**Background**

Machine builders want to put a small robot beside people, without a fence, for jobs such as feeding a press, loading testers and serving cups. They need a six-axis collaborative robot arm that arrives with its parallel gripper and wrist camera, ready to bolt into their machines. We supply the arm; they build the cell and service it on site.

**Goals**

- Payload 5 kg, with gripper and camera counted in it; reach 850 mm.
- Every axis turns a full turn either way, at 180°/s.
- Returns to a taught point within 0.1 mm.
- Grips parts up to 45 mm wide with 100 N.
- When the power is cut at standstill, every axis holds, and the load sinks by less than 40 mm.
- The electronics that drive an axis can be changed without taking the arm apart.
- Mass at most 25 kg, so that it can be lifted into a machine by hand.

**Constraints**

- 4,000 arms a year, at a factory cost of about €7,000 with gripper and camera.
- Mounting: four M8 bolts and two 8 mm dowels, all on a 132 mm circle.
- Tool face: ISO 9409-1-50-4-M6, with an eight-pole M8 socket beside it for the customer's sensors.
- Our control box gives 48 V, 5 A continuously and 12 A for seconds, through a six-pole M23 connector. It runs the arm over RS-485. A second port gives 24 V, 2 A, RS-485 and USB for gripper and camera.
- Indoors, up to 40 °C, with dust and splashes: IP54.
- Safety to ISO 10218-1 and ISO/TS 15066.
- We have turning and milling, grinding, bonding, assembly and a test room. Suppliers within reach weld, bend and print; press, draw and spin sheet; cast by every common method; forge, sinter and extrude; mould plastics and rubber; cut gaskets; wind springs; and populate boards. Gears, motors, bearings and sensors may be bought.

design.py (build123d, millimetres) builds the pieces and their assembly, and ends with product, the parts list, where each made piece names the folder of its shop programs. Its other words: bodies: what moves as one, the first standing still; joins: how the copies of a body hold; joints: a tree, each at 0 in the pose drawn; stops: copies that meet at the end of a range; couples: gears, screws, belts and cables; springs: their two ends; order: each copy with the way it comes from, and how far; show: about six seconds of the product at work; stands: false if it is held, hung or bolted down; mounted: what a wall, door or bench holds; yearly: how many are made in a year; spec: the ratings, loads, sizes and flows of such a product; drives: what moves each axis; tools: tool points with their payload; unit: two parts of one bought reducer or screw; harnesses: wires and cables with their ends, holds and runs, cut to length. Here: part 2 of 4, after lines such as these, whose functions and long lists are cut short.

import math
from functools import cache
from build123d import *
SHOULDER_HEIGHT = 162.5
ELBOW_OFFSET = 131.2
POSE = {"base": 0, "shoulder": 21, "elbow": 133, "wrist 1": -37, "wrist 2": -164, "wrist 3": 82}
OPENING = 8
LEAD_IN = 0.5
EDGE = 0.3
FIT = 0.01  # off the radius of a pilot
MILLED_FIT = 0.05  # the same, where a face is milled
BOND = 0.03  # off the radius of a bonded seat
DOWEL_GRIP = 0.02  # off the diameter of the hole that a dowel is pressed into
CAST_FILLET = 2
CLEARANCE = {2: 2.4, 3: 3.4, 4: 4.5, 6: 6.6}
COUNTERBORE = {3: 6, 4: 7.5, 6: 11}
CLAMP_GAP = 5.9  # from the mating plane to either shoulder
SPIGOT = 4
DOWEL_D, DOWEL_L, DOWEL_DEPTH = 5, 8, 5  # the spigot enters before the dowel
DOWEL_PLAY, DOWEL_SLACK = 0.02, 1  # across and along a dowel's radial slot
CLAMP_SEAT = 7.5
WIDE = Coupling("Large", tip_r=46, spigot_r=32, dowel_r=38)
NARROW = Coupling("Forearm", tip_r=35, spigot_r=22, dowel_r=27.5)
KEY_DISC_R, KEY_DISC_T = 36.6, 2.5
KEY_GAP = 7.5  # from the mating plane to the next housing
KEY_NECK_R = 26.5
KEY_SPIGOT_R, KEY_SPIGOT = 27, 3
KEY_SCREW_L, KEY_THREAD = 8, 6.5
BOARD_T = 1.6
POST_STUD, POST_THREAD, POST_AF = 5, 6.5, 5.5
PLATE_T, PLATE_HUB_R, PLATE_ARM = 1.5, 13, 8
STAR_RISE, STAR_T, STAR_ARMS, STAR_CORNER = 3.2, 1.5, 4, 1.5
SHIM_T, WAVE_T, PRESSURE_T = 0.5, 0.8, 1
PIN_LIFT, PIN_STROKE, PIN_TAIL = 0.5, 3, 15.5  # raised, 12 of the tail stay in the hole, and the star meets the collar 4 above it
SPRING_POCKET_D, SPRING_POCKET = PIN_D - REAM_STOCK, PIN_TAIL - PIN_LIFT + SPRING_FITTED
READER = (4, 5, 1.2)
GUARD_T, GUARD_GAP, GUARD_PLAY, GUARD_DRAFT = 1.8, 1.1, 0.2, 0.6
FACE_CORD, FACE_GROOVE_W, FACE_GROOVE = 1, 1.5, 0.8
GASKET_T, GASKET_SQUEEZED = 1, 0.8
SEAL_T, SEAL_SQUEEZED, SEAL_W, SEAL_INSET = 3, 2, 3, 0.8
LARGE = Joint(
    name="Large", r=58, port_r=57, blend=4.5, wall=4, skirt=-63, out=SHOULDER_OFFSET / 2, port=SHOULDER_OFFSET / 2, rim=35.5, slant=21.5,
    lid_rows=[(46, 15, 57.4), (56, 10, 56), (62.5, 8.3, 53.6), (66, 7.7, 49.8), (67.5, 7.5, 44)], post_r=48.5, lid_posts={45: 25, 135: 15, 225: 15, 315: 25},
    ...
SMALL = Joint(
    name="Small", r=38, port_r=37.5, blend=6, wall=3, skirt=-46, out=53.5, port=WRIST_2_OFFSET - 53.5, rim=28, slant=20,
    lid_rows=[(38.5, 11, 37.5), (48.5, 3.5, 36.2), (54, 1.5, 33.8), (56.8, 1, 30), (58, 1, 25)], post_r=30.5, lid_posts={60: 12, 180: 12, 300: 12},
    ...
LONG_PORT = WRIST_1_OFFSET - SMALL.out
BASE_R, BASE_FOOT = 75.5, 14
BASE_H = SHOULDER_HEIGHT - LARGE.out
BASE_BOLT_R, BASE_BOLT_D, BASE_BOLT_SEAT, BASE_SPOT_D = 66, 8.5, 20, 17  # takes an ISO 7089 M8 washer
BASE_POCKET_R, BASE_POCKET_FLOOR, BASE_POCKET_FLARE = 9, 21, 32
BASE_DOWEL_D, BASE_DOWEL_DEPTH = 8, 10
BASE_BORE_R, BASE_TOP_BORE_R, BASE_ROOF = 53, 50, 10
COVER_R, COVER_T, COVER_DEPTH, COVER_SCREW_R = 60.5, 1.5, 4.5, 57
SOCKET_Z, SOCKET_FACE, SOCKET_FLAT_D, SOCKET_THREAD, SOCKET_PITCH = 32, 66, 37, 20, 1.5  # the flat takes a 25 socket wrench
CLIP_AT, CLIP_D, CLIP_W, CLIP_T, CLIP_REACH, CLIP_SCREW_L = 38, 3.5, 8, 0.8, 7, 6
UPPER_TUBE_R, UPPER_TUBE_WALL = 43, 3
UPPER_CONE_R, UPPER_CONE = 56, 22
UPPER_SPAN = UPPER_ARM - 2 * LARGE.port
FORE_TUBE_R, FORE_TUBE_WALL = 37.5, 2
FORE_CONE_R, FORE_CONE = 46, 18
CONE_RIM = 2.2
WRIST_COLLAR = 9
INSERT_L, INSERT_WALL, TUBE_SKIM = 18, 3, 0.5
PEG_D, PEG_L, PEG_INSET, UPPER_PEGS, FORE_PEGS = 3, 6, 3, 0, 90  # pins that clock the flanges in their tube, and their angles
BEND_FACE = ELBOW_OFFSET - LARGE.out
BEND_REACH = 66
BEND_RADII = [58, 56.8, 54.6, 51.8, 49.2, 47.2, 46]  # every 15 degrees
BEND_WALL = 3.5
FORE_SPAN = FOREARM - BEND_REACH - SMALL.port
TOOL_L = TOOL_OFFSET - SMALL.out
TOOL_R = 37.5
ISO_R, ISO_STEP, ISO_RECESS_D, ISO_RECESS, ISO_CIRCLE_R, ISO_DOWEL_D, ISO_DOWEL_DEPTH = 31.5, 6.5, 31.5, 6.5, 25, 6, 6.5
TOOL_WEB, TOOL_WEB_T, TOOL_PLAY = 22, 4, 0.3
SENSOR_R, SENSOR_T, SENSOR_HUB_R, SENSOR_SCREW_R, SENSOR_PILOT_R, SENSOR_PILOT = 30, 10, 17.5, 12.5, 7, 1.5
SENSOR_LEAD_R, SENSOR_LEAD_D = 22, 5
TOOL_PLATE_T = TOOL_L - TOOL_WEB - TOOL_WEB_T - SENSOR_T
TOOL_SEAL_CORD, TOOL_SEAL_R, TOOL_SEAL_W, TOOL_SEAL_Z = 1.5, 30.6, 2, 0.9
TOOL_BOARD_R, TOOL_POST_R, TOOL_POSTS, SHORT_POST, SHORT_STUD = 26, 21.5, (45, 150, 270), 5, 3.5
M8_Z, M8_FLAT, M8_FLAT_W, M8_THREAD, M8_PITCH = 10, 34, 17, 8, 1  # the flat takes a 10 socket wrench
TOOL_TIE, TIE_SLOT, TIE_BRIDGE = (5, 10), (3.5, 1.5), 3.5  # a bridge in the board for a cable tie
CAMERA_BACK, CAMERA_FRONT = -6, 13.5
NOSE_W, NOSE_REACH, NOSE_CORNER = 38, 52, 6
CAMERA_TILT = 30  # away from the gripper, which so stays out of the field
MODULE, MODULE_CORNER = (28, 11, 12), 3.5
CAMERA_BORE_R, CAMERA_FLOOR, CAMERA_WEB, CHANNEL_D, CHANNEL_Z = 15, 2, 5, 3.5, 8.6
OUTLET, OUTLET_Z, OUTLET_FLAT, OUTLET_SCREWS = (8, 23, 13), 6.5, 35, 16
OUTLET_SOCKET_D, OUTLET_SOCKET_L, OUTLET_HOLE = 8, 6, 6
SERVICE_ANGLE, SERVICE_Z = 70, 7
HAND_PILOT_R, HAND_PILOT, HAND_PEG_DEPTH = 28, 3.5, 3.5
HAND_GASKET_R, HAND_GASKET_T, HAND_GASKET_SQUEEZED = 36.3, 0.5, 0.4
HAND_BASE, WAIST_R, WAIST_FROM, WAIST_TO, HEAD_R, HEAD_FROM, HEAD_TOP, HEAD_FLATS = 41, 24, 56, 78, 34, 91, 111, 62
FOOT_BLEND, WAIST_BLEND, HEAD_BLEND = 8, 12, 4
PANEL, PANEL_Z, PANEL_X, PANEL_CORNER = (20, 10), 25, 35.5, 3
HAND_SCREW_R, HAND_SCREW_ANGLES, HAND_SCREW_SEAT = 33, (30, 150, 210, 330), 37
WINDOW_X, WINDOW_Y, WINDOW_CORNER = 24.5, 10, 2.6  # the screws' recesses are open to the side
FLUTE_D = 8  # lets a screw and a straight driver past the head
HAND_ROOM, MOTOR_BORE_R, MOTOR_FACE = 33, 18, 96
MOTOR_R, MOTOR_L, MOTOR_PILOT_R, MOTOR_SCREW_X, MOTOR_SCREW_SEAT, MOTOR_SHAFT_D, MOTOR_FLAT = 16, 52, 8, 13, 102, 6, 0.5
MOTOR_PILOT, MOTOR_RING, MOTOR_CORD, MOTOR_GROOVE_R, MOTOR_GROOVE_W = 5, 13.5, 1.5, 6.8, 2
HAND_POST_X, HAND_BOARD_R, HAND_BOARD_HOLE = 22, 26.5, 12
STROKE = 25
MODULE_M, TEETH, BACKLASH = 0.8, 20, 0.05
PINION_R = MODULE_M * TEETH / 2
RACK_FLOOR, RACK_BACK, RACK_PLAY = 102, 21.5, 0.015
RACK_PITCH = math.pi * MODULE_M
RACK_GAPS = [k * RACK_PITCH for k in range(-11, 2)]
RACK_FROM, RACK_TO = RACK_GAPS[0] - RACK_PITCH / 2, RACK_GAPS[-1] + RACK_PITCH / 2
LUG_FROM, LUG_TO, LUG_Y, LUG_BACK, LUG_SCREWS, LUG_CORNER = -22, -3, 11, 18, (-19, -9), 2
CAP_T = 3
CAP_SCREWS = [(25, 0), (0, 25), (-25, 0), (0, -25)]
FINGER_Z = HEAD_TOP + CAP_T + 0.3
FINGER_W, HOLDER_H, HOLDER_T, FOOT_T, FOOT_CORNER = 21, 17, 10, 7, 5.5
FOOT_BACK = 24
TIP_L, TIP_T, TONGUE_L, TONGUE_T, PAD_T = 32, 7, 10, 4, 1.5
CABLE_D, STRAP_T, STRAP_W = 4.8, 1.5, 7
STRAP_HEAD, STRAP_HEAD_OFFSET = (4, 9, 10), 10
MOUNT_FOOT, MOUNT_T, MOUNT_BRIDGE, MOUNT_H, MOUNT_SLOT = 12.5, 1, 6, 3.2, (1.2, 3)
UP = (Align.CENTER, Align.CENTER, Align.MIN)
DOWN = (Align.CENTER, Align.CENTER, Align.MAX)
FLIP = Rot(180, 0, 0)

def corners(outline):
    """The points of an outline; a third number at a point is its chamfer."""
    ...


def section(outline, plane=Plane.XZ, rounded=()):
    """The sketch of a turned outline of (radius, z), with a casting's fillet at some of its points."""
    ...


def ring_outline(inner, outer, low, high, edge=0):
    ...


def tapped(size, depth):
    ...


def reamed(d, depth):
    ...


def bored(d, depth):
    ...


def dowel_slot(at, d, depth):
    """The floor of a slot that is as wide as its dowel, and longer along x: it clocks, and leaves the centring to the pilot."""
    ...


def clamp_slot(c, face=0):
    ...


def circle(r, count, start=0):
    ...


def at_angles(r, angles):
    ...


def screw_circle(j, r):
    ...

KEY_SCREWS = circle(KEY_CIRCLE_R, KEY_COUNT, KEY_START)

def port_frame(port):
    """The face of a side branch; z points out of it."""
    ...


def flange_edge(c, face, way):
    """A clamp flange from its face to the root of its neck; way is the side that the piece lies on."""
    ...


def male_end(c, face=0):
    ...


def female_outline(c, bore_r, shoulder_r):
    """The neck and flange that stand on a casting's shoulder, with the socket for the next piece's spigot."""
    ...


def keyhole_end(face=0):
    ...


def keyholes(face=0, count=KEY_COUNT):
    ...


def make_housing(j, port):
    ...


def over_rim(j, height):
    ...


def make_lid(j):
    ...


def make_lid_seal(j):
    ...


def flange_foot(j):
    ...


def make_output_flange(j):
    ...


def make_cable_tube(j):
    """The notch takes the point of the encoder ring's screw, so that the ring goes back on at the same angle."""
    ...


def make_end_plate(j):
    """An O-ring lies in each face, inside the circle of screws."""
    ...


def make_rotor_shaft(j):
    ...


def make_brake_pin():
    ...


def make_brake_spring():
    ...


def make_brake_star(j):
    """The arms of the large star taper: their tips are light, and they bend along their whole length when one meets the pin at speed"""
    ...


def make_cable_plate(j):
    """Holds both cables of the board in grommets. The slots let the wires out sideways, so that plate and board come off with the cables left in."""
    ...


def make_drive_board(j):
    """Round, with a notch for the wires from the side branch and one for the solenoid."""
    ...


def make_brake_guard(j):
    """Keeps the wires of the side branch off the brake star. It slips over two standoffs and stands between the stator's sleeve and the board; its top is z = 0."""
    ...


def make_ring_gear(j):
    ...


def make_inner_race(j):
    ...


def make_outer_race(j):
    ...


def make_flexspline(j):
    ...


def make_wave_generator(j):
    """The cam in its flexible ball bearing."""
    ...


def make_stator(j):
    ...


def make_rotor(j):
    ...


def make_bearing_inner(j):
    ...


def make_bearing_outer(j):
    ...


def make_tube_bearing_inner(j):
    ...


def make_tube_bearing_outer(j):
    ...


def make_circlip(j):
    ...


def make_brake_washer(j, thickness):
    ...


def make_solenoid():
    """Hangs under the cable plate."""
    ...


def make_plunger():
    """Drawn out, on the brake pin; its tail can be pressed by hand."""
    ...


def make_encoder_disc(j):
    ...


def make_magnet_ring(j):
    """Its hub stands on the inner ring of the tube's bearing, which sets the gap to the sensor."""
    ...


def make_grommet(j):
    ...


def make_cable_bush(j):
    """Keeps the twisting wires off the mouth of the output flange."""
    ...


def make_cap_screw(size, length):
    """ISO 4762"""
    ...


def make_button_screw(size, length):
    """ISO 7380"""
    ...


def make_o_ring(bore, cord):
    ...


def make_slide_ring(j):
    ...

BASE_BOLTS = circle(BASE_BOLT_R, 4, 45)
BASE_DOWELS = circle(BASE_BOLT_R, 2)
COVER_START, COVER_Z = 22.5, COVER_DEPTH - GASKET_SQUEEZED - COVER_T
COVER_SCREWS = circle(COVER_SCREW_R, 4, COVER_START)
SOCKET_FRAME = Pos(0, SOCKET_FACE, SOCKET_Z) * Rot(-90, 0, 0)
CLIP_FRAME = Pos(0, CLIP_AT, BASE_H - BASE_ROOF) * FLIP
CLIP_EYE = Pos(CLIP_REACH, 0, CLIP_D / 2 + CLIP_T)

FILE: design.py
def base_outline():
    shoulder, roof = BASE_H - CLAMP_GAP, BASE_H - BASE_ROOF
    return [(COVER_R, 0, LEAD_IN), (BASE_R, 0, LEAD_IN), (BASE_R, BASE_FOOT), (LARGE.r, shoulder), (WIDE.neck_r, shoulder), *flange_edge(WIDE, BASE_H, -1)[::-1],
            (WIDE.spigot_r, BASE_H, LEAD_IN), (WIDE.spigot_r, roof), (BASE_TOP_BORE_R, roof, 4), (BASE_BORE_R, COVER_DEPTH), (COVER_R, COVER_DEPTH)]


def base_pockets():
    """Cast notches over the four bolts; they run out in the cone."""
    apex, reach = BASE_BOLT_R - BASE_POCKET_R / math.sin(math.radians(BASE_POCKET_FLARE)), BASE_R + 6
    half = (reach - apex) * math.tan(math.radians(BASE_POCKET_FLARE))
    with BuildSketch(Plane.XY.offset(BASE_POCKET_FLOOR)) as notch:
        Polygon((apex, 0), (reach, -half), (reach, half), align=None)
        fillet(notch.vertices().sort_by(Axis.X)[0], BASE_POCKET_R)
    pocket = Solid.extrude_taper(notch.sketch.face(), (0, 0, BASE_H - BASE_POCKET_FLOOR), -1)
    pocket = pocket.fillet(CAST_FILLET, pocket.faces().sort_by(Axis.Z)[0].edges())
    return [Rot(0, 0, 45 + 90 * k) * pocket for k in range(4)]


@cache
def make_base():
    with BuildPart() as base:
        revolve(section(base_outline()), Axis.Z)
        add(base_pockets(), mode=Mode.SUBTRACT)
        with Locations((0, 0, BASE_BOLT_SEAT)), Locations(*BASE_BOLTS):
            bored(BASE_BOLT_D, BASE_BOLT_SEAT)
            Cylinder(BASE_SPOT_D / 2, BASE_FOOT, align=UP, mode=Mode.SUBTRACT)
        with Locations(FLIP), Locations(*BASE_DOWELS):
            reamed(BASE_DOWEL_D, BASE_DOWEL_DEPTH)
        with Locations(*[Pos(x, y, COVER_DEPTH) * FLIP for x, y in COVER_SCREWS]):
            tapped(3, POST_THREAD)
        with Locations(CLIP_FRAME):
            tapped(3, CLIP_SCREW_L)
        with Locations((WIDE.dowel_r, 0, BASE_H)):
            reamed(DOWEL_D - DOWEL_GRIP, DOWEL_DEPTH)
        with Locations(SOCKET_FRAME):
            Cylinder(SOCKET_FLAT_D / 2, BASE_FOOT, align=UP, mode=Mode.SUBTRACT)
            bored(SOCKET_THREAD, SOCKET_FACE / 2)
    return base.part


def make_base_cover():
    with BuildPart() as cover:
        with BuildSketch():
            Circle(COVER_R - 0.4)
            with Locations(*COVER_SCREWS):
                Circle(CLEARANCE[3] / 2, mode=Mode.SUBTRACT)
        extrude(amount=COVER_T)
    return cover.part


def make_base_gasket():
    with BuildPart() as gasket:
        with BuildSketch():
            Circle(COVER_R - 0.4)
            Circle(BASE_BORE_R - 3, mode=Mode.SUBTRACT)
            with PolarLocations(COVER_SCREW_R + 3, len(COVER_SCREWS), COVER_START):
                SlotCenterToCenter(6, CLEARANCE[3], mode=Mode.SUBTRACT)
        extrude(amount=GASKET_T)
    return gasket.part


def make_cable_clip():
    """Holds the socket's leads under the roof of the base"""
    with BuildPart() as clip:
        with BuildSketch(Plane.XZ):
            with Locations((-CLIP_W / 2, 0)):
                Rectangle(CLIP_REACH + CLIP_W / 2, 2 * CLIP_T, align=(Align.MIN, Align.MIN))
            with Locations((CLIP_REACH, CLIP_EYE.position.Z)):
                Circle(CLIP_D / 2 + CLIP_T)
                Circle(CLIP_D / 2, mode=Mode.SUBTRACT)
        extrude(amount=CLIP_W / 2, both=True)
        Cylinder(CLEARANCE[3] / 2, 2 * CLIP_T, align=UP, mode=Mode.SUBTRACT)
    return clip.part


SOCKET_STUD = 12


def make_base_socket():
    """M23 panel socket for the cable to the control box"""
    with BuildPart() as socket:
        with BuildSketch():
            RegularPolygon(12.5, 6, major_radius=False)
        extrude(amount=5)
        Cylinder(11.5, 22, align=UP)
        Cylinder(SOCKET_THREAD / 2, SOCKET_STUD, align=DOWN)
        with Locations((0, 0, 22)):
            bored(19, 12)
        with Locations((0, 0, 10)), PolarLocations(5.5, 6):
            Cylinder(1, 8, align=UP)
    return socket.part


# ---------------------------------------------------------------- upper arm and forearm


def insert_end(tube_r, wall, start):
    """The part of a flange that is bonded into its tube"""
    r = tube_r - wall + TUBE_SKIM - BOND
    return [(tube_r, start), (r, start), (r, start + INSERT_L, LEAD_IN), (r - INSERT_WALL, start + INSERT_L, LEAD_IN)]


def peg_frame(angle, r, z):
    """On a tube's skin; z points out of it, and x along the tube."""
    return Rot(0, 0, angle) * Pos(r, 0, z) * Rot(0, 90, 0)


CONE_PEG = {WIDE: peg_frame(UPPER_PEGS, UPPER_TUBE_R, UPPER_CONE + PEG_INSET), NARROW: peg_frame(FORE_PEGS, FORE_TUBE_R, FORE_CONE + PEG_INSET)}
WRIST_PEG = peg_frame(FORE_PEGS, FORE_TUBE_R, WRIST_COLLAR + PEG_INSET)
PEG_DEPTH = PEG_L + 0.05


def cone_flange_outline(c):
    rim, cone, tube_r, wall = (UPPER_CONE_R, UPPER_CONE, UPPER_TUBE_R, UPPER_TUBE_WALL) if c is WIDE else (FORE_CONE_R, FORE_CONE, FORE_TUBE_R, FORE_TUBE_WALL)
    insert, bore = insert_end(tube_r, wall, cone), c.spigot_r - 4
    return [(bore, -SPIGOT, LEAD_IN), *male_end(c), (c.neck_r, CLAMP_GAP), (rim, CLAMP_GAP, EDGE), (rim, CLAMP_GAP + CONE_RIM), *insert, (insert[-1][0], cone - 3), (bore, CLAMP_GAP)]


@cache
def make_cone_flange(c):
    with BuildPart() as flange:
        revolve(section(cone_flange_outline(c)), Axis.Z)
        extrude(clamp_slot(c), SPIGOT, mode=Mode.SUBTRACT)
        with Locations(CONE_PEG[c]):
            reamed(PEG_D - DOWEL_GRIP, PEG_DEPTH + 1)
    return flange.part


def wrist_flange_outline():
    insert, bore = insert_end(FORE_TUBE_R, FORE_TUBE_WALL, WRIST_COLLAR), KEY_NECK_R - 4
    return [(bore, -KEY_SPIGOT, LEAD_IN), *keyhole_end(), (KEY_NECK_R, KEY_GAP), (FORE_TUBE_R, KEY_GAP, EDGE), *insert, (insert[-1][0], WRIST_COLLAR + 6), (bore, WRIST_COLLAR + 1)]


def make_wrist_flange():
    with BuildPart() as flange:
        revolve(section(wrist_flange_outline()), Axis.Z)
        extrude(keyholes(), KEY_DISC_T, mode=Mode.SUBTRACT)
        with Locations(WRIST_PEG):
            reamed(PEG_D - DOWEL_GRIP, PEG_DEPTH)
    return flange.part


def tube_outline(r, wall, start, end):
    """Both ends are bored true for their flanges"""
    seat, depth = r - wall + TUBE_SKIM, INSERT_L + 1
    return [(seat, start, LEAD_IN), (r, start, EDGE), (r, end, EDGE), (seat, end, LEAD_IN), (seat, end - depth), (r - wall, end - depth - TUBE_SKIM), (r - wall, start + depth + TUBE_SKIM), (seat, start + depth)]


UPPER_TUBE = tube_outline(UPPER_TUBE_R, UPPER_TUBE_WALL, UPPER_CONE, UPPER_SPAN - UPPER_CONE)
FORE_TUBE = tube_outline(FORE_TUBE_R, FORE_TUBE_WALL, FORE_CONE, FORE_SPAN - WRIST_COLLAR)


def tube_notches(outline, angle):
    """The floors of a notch in each end, for the flange's pin. Both are cut in one clamping, which keeps the axes at the arm's ends parallel"""
    radii, heights = zip(*corners(outline))
    with BuildSketch(Plane(peg_frame(angle, min(radii) - 0.5, (min(heights) + max(heights)) / 2))) as notches:
        with GridLocations(max(heights) - min(heights), 0, 2, 1):
            SlotCenterToCenter(2 * PEG_INSET + DOWEL_SLACK, PEG_D + DOWEL_PLAY)
    return notches.sketch


def make_arm_tube(outline, angle):
    with BuildPart() as tube:
        revolve(section(outline), Axis.Z)
        extrude(tube_notches(outline, angle), PEG_L, mode=Mode.SUBTRACT)
    return tube.part


BEND_ENDS = [(WIDE, Pos(0, 0, BEND_FACE), LARGE.neck_bore_r), (NARROW, port_frame(BEND_REACH), NARROW.spigot_r - 1.5)]


def bend_sections(wall=0):
    """Circles that fan out from the inner corner of the bend, from the elbow's seam to the forearm's."""
    top, reach, sections = BEND_FACE - CLAMP_GAP, BEND_REACH - CLAMP_GAP, []
    for k, r in enumerate(BEND_RADII):
        a = math.radians(90 * k / (len(BEND_RADII) - 1))
        crotch = Vector(reach - (reach - BEND_RADII[0]) * math.cos(a), 0, top - (top - BEND_RADII[-1]) * math.sin(a))
        centre = crotch - Vector(math.cos(a), 0, math.sin(a)) * r
        sections.append(Face(Wire.make_circle(r - wall, Plane(origin=centre, x_dir=(math.cos(a), 0, math.sin(a)), z_dir=(math.sin(a), 0, -math.cos(a))))))
    return sections


@cache
def bend_skin():
    with BuildPart() as skin:
        loft(bend_sections())
    return skin.part


@cache
def bend_room():
    with BuildPart() as room:
        loft(bend_sections(BEND_WALL))
        for _, frame, _ in BEND_ENDS:
            split(bisect_by=Plane(frame).offset(-CLAMP_GAP - BEND_WALL), keep=Keep.BOTTOM)
        fillet([e for face in room.faces().filter_by(GeomType.PLANE) for e in face.edges()], CAST_FILLET)
        for _, frame, bore_r in BEND_ENDS:
            with Locations(frame):
                Cylinder(bore_r, 2 * (CLAMP_GAP + BEND_WALL + 2))
    return room.part


def make_elbow_bend():
    with BuildPart() as bend:
        add(bend_skin())
        add(bend_room(), mode=Mode.SUBTRACT)
        for c, frame, bore_r in BEND_ENDS:
            face = Plane(frame)
            revolve(section(female_outline(c, bore_r, c.tip_r), Plane(origin=face.origin, x_dir=face.x_dir, z_dir=-face.y_dir)), Axis(face.origin, face.z_dir))
            with Locations(frame * Pos(c.dowel_r, 0)):
                reamed(DOWEL_D - DOWEL_GRIP, DOWEL_DEPTH)
    return bend.part


# ---------------------------------------------------------------- tool flange

ISO_SCREWS = circle(ISO_CIRCLE_R, 4, 45)
SENSOR_SCREWS = circle(SENSOR_SCREW_R, 6, 30)
PLATE_SCREWS = circle(ISO_CIRCLE_R, 8, 22.5)
M8_FRAME = Pos(0, M8_FLAT, M8_Z) * Rot(-90, 0, 0)
SENSOR_Z = TOOL_WEB + TOOL_WEB_T
PLATE_SCREW_SEAT, PLATE_THREAD = 5.5, 5.5


def tool_housing_outline():
    front, bore = TOOL_L - ISO_STEP, ISO_R + TOOL_PLAY
    return [(KEY_SPIGOT_R, 0, LEAD_IN), (TOOL_R, 0, EDGE), (TOOL_R, front, 0.8), (bore, front, LEAD_IN), (bore, SENSOR_Z), (SENSOR_PILOT_R, SENSOR_Z, EDGE), (SENSOR_PILOT_R, TOOL_WEB), (KEY_SPIGOT_R, TOOL_WEB)]


def make_tool_housing():
    with BuildPart() as housing:
        revolve(section(tool_housing_outline()), Axis.Z)
        with Locations(FLIP), Locations(*KEY_SCREWS):
            tapped(3, KEY_THREAD)
        with Locations((0, 0, SENSOR_Z)):
            with Locations(*SENSOR_SCREWS):
                bored(CLEARANCE[4], TOOL_WEB_T)
            with Locations(*at_angles(TOOL_POST_R, TOOL_POSTS)):
                bored(3, TOOL_WEB_T)
            with Locations((SENSOR_LEAD_R, 0)):
                bored(SENSOR_LEAD_D, TOOL_WEB_T)
        with Locations(M8_FRAME):
            Cylinder(M8_FLAT_W / 2, TOOL_R - M8_FLAT + 1, align=UP, mode=Mode.SUBTRACT)
            bored(M8_THREAD, M8_FLAT / 2)
    return housing.part


def tool_plate_outline():
    top, groove = TOOL_PLATE_T, TOOL_SEAL_Z + TOOL_SEAL_W
    return [(0, SENSOR_PILOT + 0.2), (SENSOR_PILOT_R, SENSOR_PILOT + 0.2), (SENSOR_PILOT_R, 0, EDGE), (ISO_R - FIT, 0, 0.2), (ISO_R - FIT, TOOL_SEAL_Z), (TOOL_SEAL_R, TOOL_SEAL_Z), (TOOL_SEAL_R, groove),
            (ISO_R - FIT, groove), (ISO_R - FIT, top, LEAD_IN), (ISO_RECESS_D / 2, top, LEAD_IN), (ISO_RECESS_D / 2, top - ISO_RECESS), (0, top - ISO_RECESS)]


def make_tool_plate():
    """Its face is ISO 9409-1-50-4-M6."""
    with BuildPart() as plate:
        revolve(section(tool_plate_outline()), Axis.Z)
        with Locations((0, 0, TOOL_PLATE_T)):
            with Locations(*ISO_SCREWS):
                bored(6, TOOL_PLATE_T)
            with Locations((0, ISO_CIRCLE_R)):
                reamed(ISO_DOWEL_D, ISO_DOWEL_DEPTH)
        with Locations(FLIP), Locations(*PLATE_SCREWS):
            tapped(3, PLATE_THREAD)
    return plate.part


def make_force_sensor():
    """Its hub is screwed to the housing and its rim to the tool plate"""
    pilot = SENSOR_PILOT_R - FIT
    with BuildPart() as sensor:
        revolve(section([(0, -SENSOR_PILOT), (pilot, -SENSOR_PILOT, EDGE), (pilot, 0), (SENSOR_HUB_R, 0), (SENSOR_HUB_R, 0.5), (SENSOR_R, 0.5), (SENSOR_R, SENSOR_T),
                         (pilot, SENSOR_T), (pilot, SENSOR_T + SENSOR_PILOT, EDGE), (0, SENSOR_T + SENSOR_PILOT)]), Axis.Z)
        with Locations(FLIP), Locations(*SENSOR_SCREWS):
            bored(4, SENSOR_T - 2)
        with Locations((0, 0, SENSOR_T)), Locations(*PLATE_SCREWS):
            bored(CLEARANCE[3], SENSOR_T)
        with Locations((0, 0, SENSOR_T - PLATE_SCREW_SEAT)), Locations(*PLATE_SCREWS):
            bored(COUNTERBORE[3], SENSOR_T)
    return sensor.part


def make_tool_board():
    """Its parts face the wrist"""
    with BuildPart() as board:
        with BuildSketch():
            Circle(TOOL_BOARD_R)
            with Locations((SENSOR_LEAD_R - 4, 0)):
                RectangleRounded(TOOL_BOARD_R, 9, 2, align=(Align.MIN, Align.CENTER), mode=Mode.SUBTRACT)
            with Locations(*at_angles(TOOL_POST_R, [-a for a in TOOL_POSTS])):
                Circle(1.6, mode=Mode.SUBTRACT)
            with Locations(TOOL_TIE), GridLocations(0, TIE_BRIDGE + TIE_SLOT[1], 1, 2):
                SlotOverall(*TIE_SLOT, mode=Mode.SUBTRACT)
        extrude(amount=BOARD_T)
    return board.part


M8_STUD = 6


def make_tool_socket():
    """Eight-pin M8 socket under its screwed cap."""
    with BuildPart() as socket:
        with BuildSketch():
            RegularPolygon(5, 6, major_radius=False)
        extrude(amount=2.5)
        revolve(section([(0, -M8_STUD), (M8_THREAD / 2, -M8_STUD, LEAD_IN), (M8_THREAD / 2, 3), (4.8, 3), (4.8, 7.5, 1), (0, 7.5)]), Axis.Z)
    return socket.part


# ---------------------------------------------------------------- wrist camera

HAND_SCREWS = at_angles(HAND_SCREW_R, HAND_SCREW_ANGLES)
HAND_POSTS = circle(HAND_POST_X, 2)
HAND_SCREW_L, HAND_THREAD = 30, 8
OUTLET_FRAME = Pos(OUTLET_FLAT, 0, OUTLET_Z) * Rot(0, 90, 0)
SERVICE_FRAME = Rot(0, 0, SERVICE_ANGLE) * Pos(TOOL_R - 1, 0, SERVICE_Z) * Rot(0, 90, 0)
LENS_FRAME = Pos(0, -TOOL_R, CAMERA_FRONT) * Rot(CAMERA_TILT, 0, 0) * Pos(0, (TOOL_R - NOSE_REACH) / 2 / math.cos(math.radians(CAMERA_TILT)), 0)
CHANNEL_FRAME = Pos(0, -NOSE_REACH, CHANNEL_Z) * Rot(90, 0, 0)
HAND_PEG = Rot(0, 0, 90) * Pos(HAND_SCREW_R, 0, CAMERA_FRONT)
OUTLET_EAR = 3
RECESS_R = ISO_R + MILLED_FIT - FIT


def camera_plan():
    with BuildSketch() as plan:
        Circle(TOOL_R)
        RectangleRounded(NOSE_W, NOSE_REACH, NOSE_CORNER, align=(Align.CENTER, Align.MAX))
        with Locations((OUTLET_FLAT, 0)):
            Rectangle(TOOL_R, TOOL_R, align=(Align.MIN, Align.CENTER), mode=Mode.SUBTRACT)
        fillet([v for v in plan.vertices() if abs(abs(v.X) - NOSE_W / 2) < 0.01 and v.Y > -TOOL_R], NOSE_CORNER)
    return plan.sketch


def module_floor():
    with BuildSketch(Plane(LENS_FRAME).offset(-MODULE[2])) as floor:
        RectangleRounded(*MODULE[:2], MODULE_CORNER)
    return floor.sketch


def make_camera_housing():
    """Its back takes the ISO 9409-1-50-4-M6 tool face."""
    top = CAMERA_FRONT + HAND_PILOT
    with BuildPart() as housing:
        extrude(Pos(0, 0, CAMERA_BACK) * camera_plan(), CAMERA_FRONT - CAMERA_BACK)
        split(bisect_by=Plane(LENS_FRAME), keep=Keep.BOTTOM)
        revolve(section([(0, CAMERA_FRONT), (HAND_PILOT_R - MILLED_FIT, CAMERA_FRONT), (HAND_PILOT_R - MILLED_FIT, top, LEAD_IN), (0, top)]), Axis.Z)
        revolve(section([(0, CAMERA_BACK), (RECESS_R + LEAD_IN, CAMERA_BACK), (RECESS_R, CAMERA_BACK + LEAD_IN), (RECESS_R, 0), (0, 0)]), Axis.Z, mode=Mode.SUBTRACT)
        with Locations((0, 0, top)):
            bored(2 * CAMERA_BORE_R, top - CAMERA_FLOOR)
        extrude(module_floor(), MODULE[2], mode=Mode.SUBTRACT)
        with Locations(CHANNEL_FRAME):
            bored(CHANNEL_D, NOSE_REACH)
        with Locations((0, 0, CAMERA_WEB)), Locations(*ISO_SCREWS):
            bored(CLEARANCE[6], CAMERA_WEB)
            Cylinder(COUNTERBORE[6] / 2, top, align=UP, mode=Mode.SUBTRACT)
        with Locations(Pos(0, ISO_CIRCLE_R, 0) * FLIP):
            reamed(ISO_DOWEL_D - DOWEL_GRIP, ISO_DOWEL_DEPTH)
        with Locations((0, 0, CAMERA_FRONT)), Locations(*HAND_SCREWS):
            tapped(4, HAND_THREAD)
        with Locations(HAND_PEG):
            reamed(PEG_D - DOWEL_GRIP, HAND_PEG_DEPTH)
        with Locations((0, 0, top)), Locations(*HAND_POSTS):
            tapped(3, SHORT_POST)
        with Locations(OUTLET_FRAME):
            bored(OUTLET_SOCKET_D, OUTLET_SOCKET_L)
            bored(OUTLET_HOLE, OUTLET_FLAT)
            with GridLocations(0, OUTLET_SCREWS, 1, 2):
                tapped(3, POST_THREAD)
        with Locations(SERVICE_FRAME):
            Cylinder(4, 2, align=UP, mode=Mode.SUBTRACT)
            tapped(4, HAND_THREAD)
    return housing.part


def make_camera_module():
    """A lens between two lamps."""
    with BuildPart() as module:
        with BuildSketch():
            RectangleRounded(MODULE[0] - 0.1, MODULE[1] - 0.1, MODULE_CORNER)
        extrude(amount=-MODULE[2])
        bored(8, 1)
        with GridLocations(18, 0, 2, 1):
            bored(5, 0.5)
    return module.part


def make_outlet_socket():
    """Its contact pads lie flush with the housing"""
    with BuildPart() as socket:
        revolve(section([(0, -OUTLET_SOCKET_L), (OUTLET_SOCKET_D / 2 - BOND, -OUTLET_SOCKET_L, EDGE), (OUTLET_SOCKET_D / 2 - BOND, 0), (0, 0)]), Axis.Z)
    return socket.part


def make_cable_outlet():
    """The cable's plug, with a status lamp. Two screws hold its spring contacts on the socket; the cable leaves it toward the fingers."""
    height, width, length = OUTLET
    with BuildPart() as outlet:
        with BuildSketch():
            RectangleRounded(length, width, 3)
        extrude(amount=OUTLET_EAR)
        with BuildSketch():
            RectangleRounded(length, 9, 1.5)
        extrude(amount=height)
        with Locations((0, 0, height)):
            Cylinder(2.5, 0.8, align=UP)
        with Locations((0, 0, OUTLET_EAR)), GridLocations(0, OUTLET_SCREWS, 1, 2):
            bored(CLEARANCE[3], OUTLET_EAR)
    return outlet.part


# ---------------------------------------------------------------- gripper

RACK_TOP = HEAD_TOP - RACK_PLAY
RACK_TIP = PINION_R - MODULE_M
PINION_POCKET_R = PINION_R + MODULE_M + 0.7
LUG_MIDDLE = (LUG_Y + LUG_BACK) / 2
CAP_THREAD = 6.5


def gripper_body_outline():
    gasket = CAMERA_FRONT + HAND_GASKET_SQUEEZED
    return [(HAND_PILOT_R, gasket, LEAD_IN), (HAND_GASKET_R, gasket), (HAND_GASKET_R, CAMERA_FRONT), (TOOL_R, CAMERA_FRONT, EDGE), (TOOL_R, HAND_BASE), (WAIST_R, WAIST_FROM), (WAIST_R, WAIST_TO),
            (HEAD_R, HEAD_FROM), (HEAD_R, HEAD_TOP, EDGE), (MOTOR_PILOT_R, HEAD_TOP), (MOTOR_PILOT_R, MOTOR_FACE, LEAD_IN), (MOTOR_BORE_R, MOTOR_FACE), (MOTOR_BORE_R, WAIST_FROM - 4), (HAND_PILOT_R, HAND_ROOM)]


def gripper_body_section():
    with BuildSketch(Plane.XZ) as sketch:
        Polygon(*corners(gripper_body_outline()), align=None)
        for at, radius in (((TOOL_R, HAND_BASE), FOOT_BLEND), ((WAIST_R, WAIST_FROM), WAIST_BLEND), ((WAIST_R, WAIST_TO), WAIST_BLEND), ((HEAD_R, HEAD_FROM), HEAD_BLEND)):
            fillet(sketch.vertices().sort_by_distance(at)[0], radius)
    return sketch.sketch


def panel_floor():
    """The sunk panel in the foot, between two of the screws."""
    with BuildSketch(Plane((PANEL_X, 0, PANEL_Z), x_dir=(0, 1, 0), z_dir=(1, 0, 0))) as panel:
        RectangleRounded(*PANEL, PANEL_CORNER)
    return panel.sketch


def hand_slot():
    return dowel_slot(HAND_PEG * FLIP, PEG_D, HAND_PEG_DEPTH)


def screw_windows(side):
    """The floors of the two recesses on one side."""
    with BuildSketch(Plane((side * WINDOW_X, 0, HAND_SCREW_SEAT), x_dir=(0, side, 0), z_dir=(side, 0, 0))) as windows:
        with GridLocations(2 * WINDOW_Y + WAIST_R, 0, 2, 1):
            RectangleRounded(WAIST_R, WAIST_FROM - HAND_SCREW_SEAT + 2, WINDOW_CORNER, align=(Align.CENTER, Align.MIN))
    return windows.sketch

def make_gripper_body():
    """The room of motor and board is sealed. The stainless racks and pinion run outside it, in grease, in ways that drain at both ends."""
    with BuildPart() as body:
        revolve(gripper_body_section(), Axis.Z)
        with Locations((0, 0, WAIST_TO)), GridLocations(0, HEAD_FLATS + HEAD_R, 1, 2):
            Box(2 * HEAD_R, HEAD_R, HEAD_TOP, align=UP, mode=Mode.SUBTRACT)
        # Ways of the racks, and the pinion's pocket between them
        with BuildSketch(Plane.XY.offset(RACK_FLOOR)):
            with GridLocations(0, RACK_BACK + RACK_TIP - 0.2, 1, 2):
                Rectangle(3 * HEAD_R, RACK_BACK - RACK_TIP + 0.2)
            Circle(PINION_POCKET_R)
        extrude(amount=HEAD_TOP - RACK_FLOOR, mode=Mode.SUBTRACT)
        with Locations((0, 0, MOTOR_SCREW_SEAT)), GridLocations(2 * MOTOR_SCREW_X, 0, 2, 1):
            bored(CLEARANCE[3], MOTOR_SCREW_SEAT - MOTOR_FACE)
            Cylinder(COUNTERBORE[3] / 2, HEAD_TOP, align=UP, mode=Mode.SUBTRACT)
        with Locations((0, 0, HEAD_TOP)), Locations(*CAP_SCREWS):
            tapped(3, CAP_THREAD)
        with Locations((0, 0, HAND_SCREW_SEAT)), Locations(*HAND_SCREWS):
            bored(CLEARANCE[4], HAND_SCREW_SEAT)
        with Locations((0, 0, WAIST_TO)), Locations(*HAND_SCREWS):
            Cylinder(FLUTE_D / 2, HEAD_TOP, align=UP, mode=Mode.SUBTRACT)
        for side in (1, -1):
            extrude(screw_windows(side), TOOL_R, mode=Mode.SUBTRACT)
        extrude(panel_floor(), TOOL_R, mode=Mode.SUBTRACT)
        extrude(hand_slot(), HAND_PEG_DEPTH, mode=Mode.SUBTRACT)
    return body.part


def make_gripper_gasket():
    with BuildPart() as gasket:
        with BuildSketch():
            Circle(HAND_GASKET_R - 0.2)
            Circle(HAND_PILOT_R + 0.1, mode=Mode.SUBTRACT)
            with Locations(*[Rot(0, 0, a) * Pos(HAND_SCREW_R + 3, 0) for a in (*HAND_SCREW_ANGLES, 90)]):
                SlotCenterToCenter(6, CLEARANCE[4], mode=Mode.SUBTRACT)
        extrude(amount=HAND_GASKET_T)
    return gasket.part


CAP_SLOT = (LUG_TO - LUG_FROM + STROKE, LUG_BACK - LUG_Y + 0.4)


def gripper_cap_blank():
    with BuildPart() as cap:
        with BuildSketch():
            Circle(HEAD_R)
            Rectangle(2 * HEAD_R, HEAD_FLATS, mode=Mode.INTERSECT)
            for turn in (0, 180):
                with Locations(Rot(0, 0, turn) * Pos((LUG_FROM + LUG_TO + STROKE) / 2, LUG_MIDDLE)):
                    RectangleRounded(*CAP_SLOT, LUG_CORNER, mode=Mode.SUBTRACT)
            with Locations(*HAND_SCREWS):
                Circle(FLUTE_D / 2, mode=Mode.SUBTRACT)
        extrude(amount=CAP_T)
    return cap.part


def make_gripper_cap():
    """Holds the racks down; the ends of its slots stop the fingers."""
    blank = gripper_cap_blank()
    with BuildPart() as cap:
        add(blank)
        with Locations((0, 0, CAP_T)), Locations(*CAP_SCREWS):
            CounterSinkHole(CLEARANCE[3] / 2, 1.12 * 3, counter_sink_angle=90)
    return cap.part


def involute_gap():
    """One tooth gap of the pinion, on +x."""
    base_r, pressure = PINION_R * math.cos(math.radians(20)), math.radians(20)
    half = (math.pi * MODULE_M / 2 + BACKLASH) / (2 * PINION_R) - (math.tan(pressure) - pressure)
    root, flank = PINION_R - 1.25 * MODULE_M, []
    for k in range(6):
        r = base_r + (PINION_R + 1.2 * MODULE_M - base_r) * k / 5
        roll = math.acos(base_r / r)
        flank.append(circle(r, 1, math.degrees(half + math.tan(roll) - roll))[0])
    foot = circle(root, 1, math.degrees(half))[0]
    with BuildSketch() as gap:
        with BuildLine():
            Spline(*flank)
            Spline(*[(x, -y) for x, y in flank])
            Polyline(flank[0], foot, (foot[0], -foot[1]), (flank[0][0], -flank[0][1]))
            Line(flank[-1], (flank[-1][0], -flank[-1][1]))
        make_face()
    return gap.sketch


PINION_W = HEAD_TOP - RACK_FLOOR - 1
SHAFT_FLAT, PINION_PLAY = MOTOR_SHAFT_D / 2 - MOTOR_FLAT, 0.05


def make_pinion():
    """Slides on by hand: the flat drives it, and retaining compound takes up the play"""
    gap = involute_gap()
    with BuildPart() as pinion:
        with BuildSketch():
            Circle(PINION_R + MODULE_M)
            with PolarLocations(0, TEETH, 180 / TEETH):
                add(gap, mode=Mode.SUBTRACT)
            add(shaft_section(PINION_PLAY), mode=Mode.SUBTRACT)
        extrude(amount=PINION_W)
    return pinion.part


def shaft_section(play):
    with BuildSketch() as shaft:
        Circle(MOTOR_SHAFT_D / 2 + play)
        with Locations((SHAFT_FLAT + play, 0)):
            Rectangle(MOTOR_SHAFT_D, MOTOR_SHAFT_D, align=(Align.MIN, Align.CENTER), mode=Mode.SUBTRACT)
    return shaft.sketch


LUG_THREAD = 6.5


def rack_lug():
    with BuildSketch(Plane.XY.offset(RACK_TOP)) as lug:
        with Locations(((LUG_FROM + LUG_TO) / 2, LUG_MIDDLE)):
            RectangleRounded(LUG_TO - LUG_FROM, LUG_BACK - LUG_Y, LUG_CORNER)
    return lug.sketch


@cache
def make_rack():
    """Drawn with the fingers shut. It is ground to suit its way"""
    slope, back = math.tan(math.radians(20)), RACK_BACK - RACK_PLAY
    with BuildPart() as rack:
        with BuildSketch(Plane.XY.offset(RACK_FLOOR + RACK_PLAY)):
            Polygon((RACK_FROM, RACK_TIP), (RACK_TO, RACK_TIP), (RACK_TO, back), (RACK_FROM, back), align=None)
            with Locations(*[(x, PINION_R) for x in RACK_GAPS]):
                half = RACK_PITCH / 4 + BACKLASH / 2
                Polygon(*[(side * (half - y * slope), y) for side, y in ((-1, -1.1 * MODULE_M), (1, -1.1 * MODULE_M), (1, 1.25 * MODULE_M), (-1, 1.25 * MODULE_M))], align=None, mode=Mode.SUBTRACT)
        extrude(amount=RACK_TOP - RACK_FLOOR - RACK_PLAY)
        extrude(rack_lug(), FINGER_Z - RACK_TOP)
        with Locations(*[(x, LUG_MIDDLE, FINGER_Z) for x in LUG_SCREWS]):
            tapped(3, LUG_THREAD)
    return rack.part


HOLDER_TOP = FINGER_Z + HOLDER_H
TONGUE_X = PAD_T + TONGUE_T
TIP_SCREWS = [Pos(PAD_T + HOLDER_T, y, HOLDER_TOP - TONGUE_L / 2) * Rot(0, 90, 0) for y in (-5.5, 5.5)]


def holder_foot():
    outer, side, inner = PAD_T + HOLDER_T, FINGER_W / 2, (PAD_T, LUG_Y + 0.5)
    with BuildSketch(Plane.XY.offset(FINGER_Z)) as foot:
        Polygon((LUG_FROM, inner[1]), inner, (PAD_T, -side), (outer, -side), (outer, FOOT_BACK), (LUG_FROM, FOOT_BACK), align=None)
        fillet(foot.vertices().sort_by_distance(inner)[0], FOOT_CORNER)
    return foot.sketch


@cache
def make_finger_holder():
    """A foot on the rack's lug, and an upright with a rebate for the fingertip."""
    outer, side = PAD_T + HOLDER_T, FINGER_W / 2
    with BuildPart() as holder:
        extrude(holder_foot(), FOOT_T)
        with BuildSketch(Plane.XZ.offset(-side)):
            Polygon((PAD_T, FINGER_Z), (outer, FINGER_Z), (outer, HOLDER_TOP), (TONGUE_X, HOLDER_TOP), (TONGUE_X, HOLDER_TOP - TONGUE_L), (PAD_T, HOLDER_TOP - TONGUE_L), align=None)
        extrude(amount=FINGER_W)
        with Locations(*[(x, LUG_MIDDLE, FINGER_Z + FOOT_T) for x in LUG_SCREWS]):
            bored(CLEARANCE[3], FOOT_T)
        with Locations(*TIP_SCREWS):
            bored(3, HOLDER_T)
    return holder.part


TIP_SUNK = [at * Pos(0, 0, -HOLDER_T) * FLIP for at in TIP_SCREWS]


def fingertip_outline():
    back, root, top = PAD_T + TIP_T, HOLDER_TOP - TONGUE_L + 0.2, HOLDER_TOP + TIP_L
    return [(PAD_T, root), (TONGUE_X, root), (TONGUE_X, HOLDER_TOP), (back, HOLDER_TOP), (back, top, 2), (PAD_T, top)]


@cache
def make_fingertip():
    with BuildPart() as tip:
        extrude(section(fingertip_outline()), FINGER_W / 2, both=True)
        with Locations(*TIP_SUNK):
            CounterSinkHole(CLEARANCE[3] / 2, 1.12 * 3, TONGUE_T, counter_sink_angle=90)
    return tip.part


@cache
def make_finger_pad():
    with BuildPart() as pad:
        with BuildSketch():
            RectangleRounded(TIP_L - 1, FINGER_W - 1, 2)
        extrude(amount=PAD_T)
    return pad.part


def make_gear_motor():
    with BuildPart() as motor:
        revolve(section([(0, -MOTOR_L), (MOTOR_R, -MOTOR_L, 1), (MOTOR_R, 0, LEAD_IN), (MOTOR_PILOT_R - FIT, 0), (MOTOR_PILOT_R - FIT, MOTOR_PILOT, EDGE),
                         (MOTOR_SHAFT_D / 2 + 0.03, MOTOR_PILOT), (MOTOR_SHAFT_D / 2 + 0.03, -10), (0, -10)]), Axis.Z)
        revolve(section(ring_outline(MOTOR_GROOVE_R, MOTOR_PILOT_R, (MOTOR_PILOT - MOTOR_GROOVE_W) / 2, (MOTOR_PILOT + MOTOR_GROOVE_W) / 2)), Axis.Z, mode=Mode.SUBTRACT)
        with GridLocations(2 * MOTOR_SCREW_X, 0, 2, 1):
            bored(3, 6)
    return motor.part


PINION_Z = RACK_FLOOR + 0.5


def make_motor_shaft():
    with BuildPart() as shaft:
        with Locations((0, 0, -9.9)):
            Cylinder(MOTOR_SHAFT_D / 2, 9.9 + PINION_Z - MOTOR_FACE, align=UP)
        extrude(Pos(0, 0, PINION_Z - MOTOR_FACE) * shaft_section(0), PINION_W)
    return shaft.part


def make_gripper_board():
    """Its notches pass the four screws into the tool face, so that the camera comes on and off the arm with its board and leads"""
    with BuildPart() as board:
        with BuildSketch():
            Circle(HAND_BOARD_R)
            Circle(HAND_BOARD_HOLE / 2, mode=Mode.SUBTRACT)
            with Locations(*HAND_POSTS):
                Circle(1.6, mode=Mode.SUBTRACT)
            with Locations(*ISO_SCREWS):
                Circle(COUNTERBORE[6] / 2, mode=Mode.SUBTRACT)
        extrude(amount=BOARD_T)
    return board.part


def strap_eye(r):
    return r + STRAP_T + CABLE_D / 2


@cache
def make_strap(r):
    """Goes once round the cable, on +x, and once round the arm; its head lies beside the cable."""
    with BuildPart() as strap:
        with BuildSketch():
            Circle(r + STRAP_T)
            with Locations((strap_eye(r), 0)):
                Circle(CABLE_D / 2 + STRAP_T - 0.2)
                Circle(CABLE_D / 2, mode=Mode.SUBTRACT)
            Circle(r, mode=Mode.SUBTRACT)
        extrude(amount=STRAP_W / 2, both=True)
        with BuildSketch(Plane(Rot(0, 0, math.degrees(STRAP_HEAD_OFFSET / r)) * Pos(r, 0, 0) * Rot(0, 90, 0))):
            RectangleRounded(STRAP_HEAD[2], STRAP_HEAD[1], 2)
        extrude(amount=STRAP_HEAD[0])
    return strap.part


@cache
def make_tie_mount():
    """Bonded to a side branch, on +x; a cable tie goes through its bridge either way"""
    r = SMALL.port_r
    with BuildPart() as mount:
        with BuildSketch():
            Circle(r + MOUNT_T)
            Rectangle(2 * r, MOUNT_FOOT, align=(Align.MIN, Align.CENTER), mode=Mode.INTERSECT)
            Circle(r, mode=Mode.SUBTRACT)
        extrude(amount=MOUNT_FOOT / 2, both=True)
        with Locations((r + MOUNT_T / 2, 0, 0)):
            Box(MOUNT_H - MOUNT_T / 2, MOUNT_BRIDGE, MOUNT_BRIDGE, align=(Align.MIN, Align.CENTER, Align.CENTER))
        with Locations(*[Pos(r + MOUNT_T, 0, 0) * Rot(turn, 0, 0) for turn in (0, 90)]):
            Box(*MOUNT_SLOT, MOUNT_FOOT, align=(Align.MIN, Align.CENTER, Align.CENTER), mode=Mode.SUBTRACT)
    return mount.part


# ---------------------------------------------------------------- where everything stands

AXES = list(POSE)
SIZE = [LARGE] * 3 + [SMALL] * 3
PORTS = [LARGE.port] * 3 + [SMALL.port, LONG_PORT, SMALL.port]
BIG, WRIST, EVERY = (0, 1, 2), (3, 4, 5), range(6)


def spin(angle):
    return Rot(0, 0, angle)


def housing_on(face, axis):
    """The housing whose side branch meets this flange."""
    return face * port_frame(PORTS[axis]).inverse()


HOUSING, OUTPUT = {}, {}
OUTPUT[0] = Pos(0, 0, SHOULDER_HEIGHT)
HOUSING[0] = OUTPUT[0] * spin(POSE["base"])
OUTPUT[1] = HOUSING[0] * port_frame(LARGE.port) * Pos(0, 0, LARGE.out)
HOUSING[1] = OUTPUT[1] * spin(180 + POSE["shoulder"])
UPPER_LOW = HOUSING[1] * port_frame(LARGE.port)
UPPER_HIGH = UPPER_LOW * Pos(0, 0, UPPER_SPAN) * FLIP
HOUSING[2] = housing_on(UPPER_HIGH, 2)
OUTPUT[2] = HOUSING[2] * spin(180 + POSE["elbow"])
BEND = OUTPUT[2] * Pos(0, 0, -ELBOW_OFFSET)
FORE_HIGH = BEND * port_frame(BEND_REACH)
FORE_LOW = FORE_HIGH * Pos(0, 0, FORE_SPAN) * Rot(0, 180, 0)
HOUSING[3] = housing_on(FORE_LOW, 3)
OUTPUT[3] = HOUSING[3] * spin(180 + POSE["wrist 1"])
HOUSING[4] = housing_on(OUTPUT[3] * Pos(0, 0, -SMALL.out), 4)
OUTPUT[4] = HOUSING[4] * spin(180 + POSE["wrist 2"])
HOUSING[5] = housing_on(OUTPUT[4] * Pos(0, 0, -SMALL.out), 5)
OUTPUT[5] = HOUSING[5] * spin(POSE["wrist 3"])
TOOL = OUTPUT[5] * Pos(0, 0, -SMALL.out) * FLIP
HAND = TOOL * Pos(0, 0, TOOL_L)
FINGERS = [HAND * spin(side) * Pos(OPENING / 2, 0, 0) for side in (0, 180)]
PINION_TURN = math.degrees(1 / PINION_R)  # degrees for each mm of a finger
PINION = HAND * spin(-PINION_TURN * OPENING / 2)
TOOL_BOARD = TOOL * Pos(0, 0, TOOL_WEB - SHORT_POST) * FLIP
HAND_BOARD = HAND * Pos(0, 0, CAMERA_FRONT + HAND_PILOT + SHORT_POST)

# Mating planes, from the base outward; z points into the piece that has the spigot
WIDE_SEAMS = [OUTPUT[0] * Pos(0, 0, -LARGE.out), OUTPUT[1] * Pos(0, 0, -LARGE.out), UPPER_LOW, UPPER_HIGH, OUTPUT[2] * Pos(0, 0, -LARGE.out)]
KEY_SEAMS = [FORE_LOW] + [OUTPUT[a] * Pos(0, 0, -SMALL.out) for a in WRIST]
HALVES = [spin(0), spin(180)]

UPPER_STRAPS = [UPPER_LOW * Pos(0, 0, 53) * spin(20), UPPER_LOW * Pos(0, 0, 205) * spin(28)]
ARM_STRAPS = [FORE_HIGH * Pos(0, 0, 47) * spin(-62), FORE_HIGH * Pos(0, 0, FORE_SPAN - 1.5) * spin(-112), TOOL * Pos(0, 0, 24) * spin(108)]
MOUNTS = [HOUSING[4] * port_frame(54) * spin(-160), HOUSING[5] * port_frame(30) * spin(-90)]  # they part the cable's loops at the wrist
TUBE_PEGS = [UPPER_LOW * CONE_PEG[WIDE], UPPER_HIGH * CONE_PEG[WIDE], FORE_HIGH * CONE_PEG[NARROW], FORE_LOW * WRIST_PEG]


def on_housing(axes, *places):
    return [HOUSING[a] * place for a in axes for place in places or [Location()]]


def on_output(axes, *places):
    return [OUTPUT[a] * place for a in axes for place in places or [Location()]]


def up(z):
    return Pos(0, 0, z)


def screws_from_below(points, z):
    return [Pos(x, y, z) * FLIP for x, y in points]


def screws_from_above(points, z):
    return [Pos(x, y, z) for x, y in points]


def on_each(level):
    """One or more places on each of the six housings, from their size."""
    return [HOUSING[a] * place for a in EVERY for place in level(SIZE[a])]


def bearings(axes):
    j = SIZE[axes[0]]
    return on_housing(axes, up(j.spline - j.bearing_w), up(j.plate))


def lid_posts(length):
    return on_each(lambda j: [j.post(a, j.bridge + PLATE_T) for a in j.posts if j.lid_posts[a] == length])


def seal_place(j):
    return up(over_rim(j, SEAL_SQUEEZED / 2)) * Rot(0, -j.slant, 0) * up(-SEAL_T / 2)


def plate_o_rings(axes):
    j = SIZE[axes[0]]
    return on_housing(axes, up(j.plate + FACE_GROOVE / 2), up(j.seat - FACE_GROOVE / 2))


def grommet_places(j):
    """On the axis, and over the side branch."""
    return up(j.bridge), Pos(j.eye_x, 0, j.bridge)


def clamp_screw(c):
    return Pos(c.screw_r, CLAMP_SEAT, 0) * Rot(-90, 0, 0)


def read_head_r(j):
    return j.disc_r - READER[0] / 2, j.ring_r - READER[0] / 2 + 0.5


READ_HEAD_ANGLE = 180

if __name__ == "__main__":
    L, S = LARGE, SMALL
    assembly = Compound(children=[
        Location() * make_base(),  # Base-1
        up(COVER_DEPTH - (GASKET_T + GASKET_SQUEEZED) / 2) * make_base_gasket(),  # Base gasket-1
        up(COVER_Z) * make_base_cover(),  # Base cover-1
        *[at * make_button_screw(3, 8) for at in screws_from_below(COVER_SCREWS, COVER_Z)],  # Cover screw
        SOCKET_FRAME * make_base_socket(),  # Base socket-1
        CLIP_FRAME * make_cable_clip(),  # Cable clip-1
        CLIP_FRAME * up(2 * CLIP_T) * make_button_screw(3, CLIP_SCREW_L),  # Clip screw-1

        *[at * make_housing(L, L.port) for at in on_housing(BIG)],  # Large housing
        *[at * make_lid(L) for at in on_housing(BIG)],  # Large lid
        *[at * make_lid_seal(L) for at in on_housing(BIG, seal_place(L))],  # Large lid seal
        *[at * make_output_flange(L) for at in on_output(BIG)],  # Large output flange
        *[at * make_cable_tube(L) for at in on_housing(BIG)],  # Large cable tube
        *[at * make_cable_bush(L) for at in on_output(BIG, up(flange_foot(L)))],  # Large cable bush
        *[at * make_slide_ring(L) for at in on_housing(BIG)],  # Large slide ring
        *[at * make_ring_gear(L) for at in on_output(BIG)],  # Large ring gear
        *[at * make_inner_race(L) for at in on_output(BIG)],  # Large output bearing inner ring
        *[at * make_outer_race(L) for at in on_housing(BIG)],  # Large output bearing outer ring
        *[at * make_flexspline(L) for at in on_housing(BIG)],  # Large flexspline
        *[at * make_wave_generator(L) for at in on_housing(BIG)],  # Large wave generator
        *[at * make_o_ring(L.o_ring, FACE_CORD) for at in on_output(BIG, up(L.spline + FACE_GROOVE / 2))],  # Large O-ring
        *[at * make_o_ring(L.plate_o_ring, FACE_CORD) for at in plate_o_rings(BIG)],  # Large plate O-ring
        *[at * make_cap_screw(L.screw, L.gear_screw_l) for at in on_housing(BIG, *screws_from_below(screw_circle(L, L.gear_circle_r), L.outer_ring))],  # Large gear screw
        *[at * make_cap_screw(L.screw, L.out_screw_l) for at in on_output(BIG, *screws_from_below(screw_circle(L, L.out_circle_r), L.spline - L.out_floor))],  # Large flange screw
        *[at * make_end_plate(L) for at in on_housing(BIG)],  # Large end plate
        *[at * make_rotor_shaft(L) for at in on_housing(BIG)],  # Large rotor shaft
        *[at * make_bearing_inner(L) for at in bearings(BIG)],  # Large shaft bearing inner ring
        *[at * make_bearing_outer(L) for at in bearings(BIG)],  # Large shaft bearing outer ring
        *[at * make_tube_bearing_inner(L) for at in on_housing(BIG, up(L.tube_bearing))],  # Large tube bearing inner ring
        *[at * make_tube_bearing_outer(L) for at in on_housing(BIG, up(L.tube_bearing))],  # Large tube bearing outer ring
        *[at * make_stator(L) for at in on_housing(BIG)],  # Large stator
        *[at * make_rotor(L) for at in on_housing(BIG)],  # Large rotor
        *[at * make_circlip(L) for at in on_housing(BIG, up(L.low_clip), up(L.high_clip))],  # Large circlip
        *[at * make_brake_washer(L, SHIM_T) for at in on_housing(BIG, up(L.star - SHIM_T))],  # Large brake shim
        *[at * make_brake_star(L) for at in on_housing(BIG, up(L.star))],  # Large brake star
        *[at * make_brake_washer(L, WAVE_T) for at in on_housing(BIG, up(L.star + STAR_T))],  # Large wave washer
        *[at * make_brake_washer(L, PRESSURE_T) for at in on_housing(BIG, up(L.star + STAR_T + WAVE_T))],  # Large brake washer
        *[at * make_brake_guard(L) for at in on_housing(BIG, up(L.board - GUARD_PLAY))],  # Large brake guard
        *[at * make_encoder_disc(L) for at in on_housing(BIG)],  # Large encoder disc
        *[at * make_magnet_ring(L) for at in on_housing(BIG)],  # Large encoder ring
        *[at * make_drive_board(L) for at in on_housing(BIG, up(L.board))],  # Large drive board
        *[at * make_cable_plate(L) for at in on_housing(BIG, up(L.bridge))],  # Large cable plate
        *[at * make_grommet(L) for at in on_housing(BIG, *grommet_places(L))],  # Large grommet

        *[at * make_housing(S, S.port) for at in on_housing((3, 5))],  # Wrist housing
        HOUSING[4] * make_housing(S, LONG_PORT),  # Long wrist housing-1
        *[at * make_lid(S) for at in on_housing(WRIST)],  # Small lid
        *[at * make_lid_seal(S) for at in on_housing(WRIST, seal_place(S))],  # Small lid seal
        *[at * make_output_flange(S) for at in on_output(WRIST)],  # Small output flange
        *[at * make_cable_tube(S) for at in on_housing(WRIST)],  # Small cable tube
        *[at * make_cable_bush(S) for at in on_output(WRIST, up(flange_foot(S)))],  # Small cable bush
        *[at * make_ring_gear(S) for at in on_output(WRIST)],  # Small ring gear
        *[at * make_inner_race(S) for at in on_output(WRIST)],  # Small output bearing inner ring
        *[at * make_outer_race(S) for at in on_housing(WRIST)],  # Small output bearing outer ring
        *[at * make_flexspline(S) for at in on_housing(WRIST)],  # Small flexspline
        *[at * make_wave_generator(S) for at in on_housing(WRIST)],  # Small wave generator
        *[at * make_o_ring(S.o_ring, FACE_CORD) for at in on_output(WRIST, up(S.spline + FACE_GROOVE / 2))],  # Small O-ring
        *[at * make_o_ring(S.plate_o_ring, FACE_CORD) for at in plate_o_rings(WRIST)],  # Small plate O-ring
        *[at * make_cap_screw(S.screw, S.gear_screw_l) for at in on_housing(WRIST, *screws_from_below(screw_circle(S, S.gear_circle_r), S.outer_ring))],  # Small gear screw
        *[at * make_cap_screw(S.screw, S.out_screw_l) for at in on_output(WRIST, *screws_from_below(screw_circle(S, S.out_circle_r), S.spline - S.out_floor))],  # Small flange screw
        *[at * make_end_plate(S) for at in on_housing(WRIST)],  # Small end plate
        *[at * make_rotor_shaft(S) for at in on_housing(WRIST)],  # Small rotor shaft
        *[at * make_bearing_inner(S) for at in bearings(WRIST)],  # Small shaft bearing inner ring
        *[at * make_bearing_outer(S) for at in bearings(WRIST)],  # Small shaft bearing outer ring
        *[at * make_tube_bearing_inner(S) for at in on_housing(WRIST, up(S.tube_bearing))],  # Small tube bearing inner ring
        *[at * make_tube_bearing_outer(S) for at in on_housing(WRIST, up(S.tube_bearing))],  # Small tube bearing outer ring
        *[at * make_stator(S) for at in on_housing(WRIST)],  # Small stator
        *[at * make_rotor(S) for at in on_housing(WRIST)],  # Small rotor
        *[at * make_circlip(S) for at in on_housing(WRIST, up(S.low_clip), up(S.high_clip))],  # Small circlip
        *[at * make_brake_washer(S, SHIM_T) for at in on_housing(WRIST, up(S.star - SHIM_T))],  # Small brake shim
        *[at * make_brake_star(S) for at in on_housing(WRIST, up(S.star))],  # Small brake star
        *[at * make_brake_washer(S, WAVE_T) for at in on_housing(WRIST, up(S.star + STAR_T))],  # Small wave washer
        *[at * make_brake_washer(S, PRESSURE_T) for at in on_housing(WRIST, up(S.star + STAR_T + WAVE_T))],  # Small brake washer
        *[at * make_brake_guard(S) for at in on_housing(WRIST, up(S.board - GUARD_PLAY))],  # Small brake guard
        *[at * make_encoder_disc(S) for at in on_housing(WRIST)],  # Small encoder disc
        *[at * make_magnet_ring(S) for at in on_housing(WRIST)],  # Small encoder ring
        *[at * make_drive_board(S) for at in on_housing(WRIST, up(S.board))],  # Small drive board
        *[at * make_cable_plate(S) for at in on_housing(WRIST, up(S.bridge))],  # Small cable plate
        *[at * make_grommet(S) for at in on_housing(WRIST, *grommet_places(S))],  # Small grommet

        *[at * make_brake_spring() for at in on_each(lambda j: [j.pin * up(j.deck - SPRING_POCKET)])],  # Brake spring
        *[at * make_brake_pin() for at in on_each(lambda j: [j.pin * up(j.deck + PIN_LIFT)])],  # Brake pin
        *[at * make_solenoid() for at in on_each(lambda j: [j.pin * up(j.bridge)])],  # Brake solenoid
        *[at * make_plunger() for at in on_each(lambda j: [j.pin * up(j.bridge)])],  # Solenoid plunger
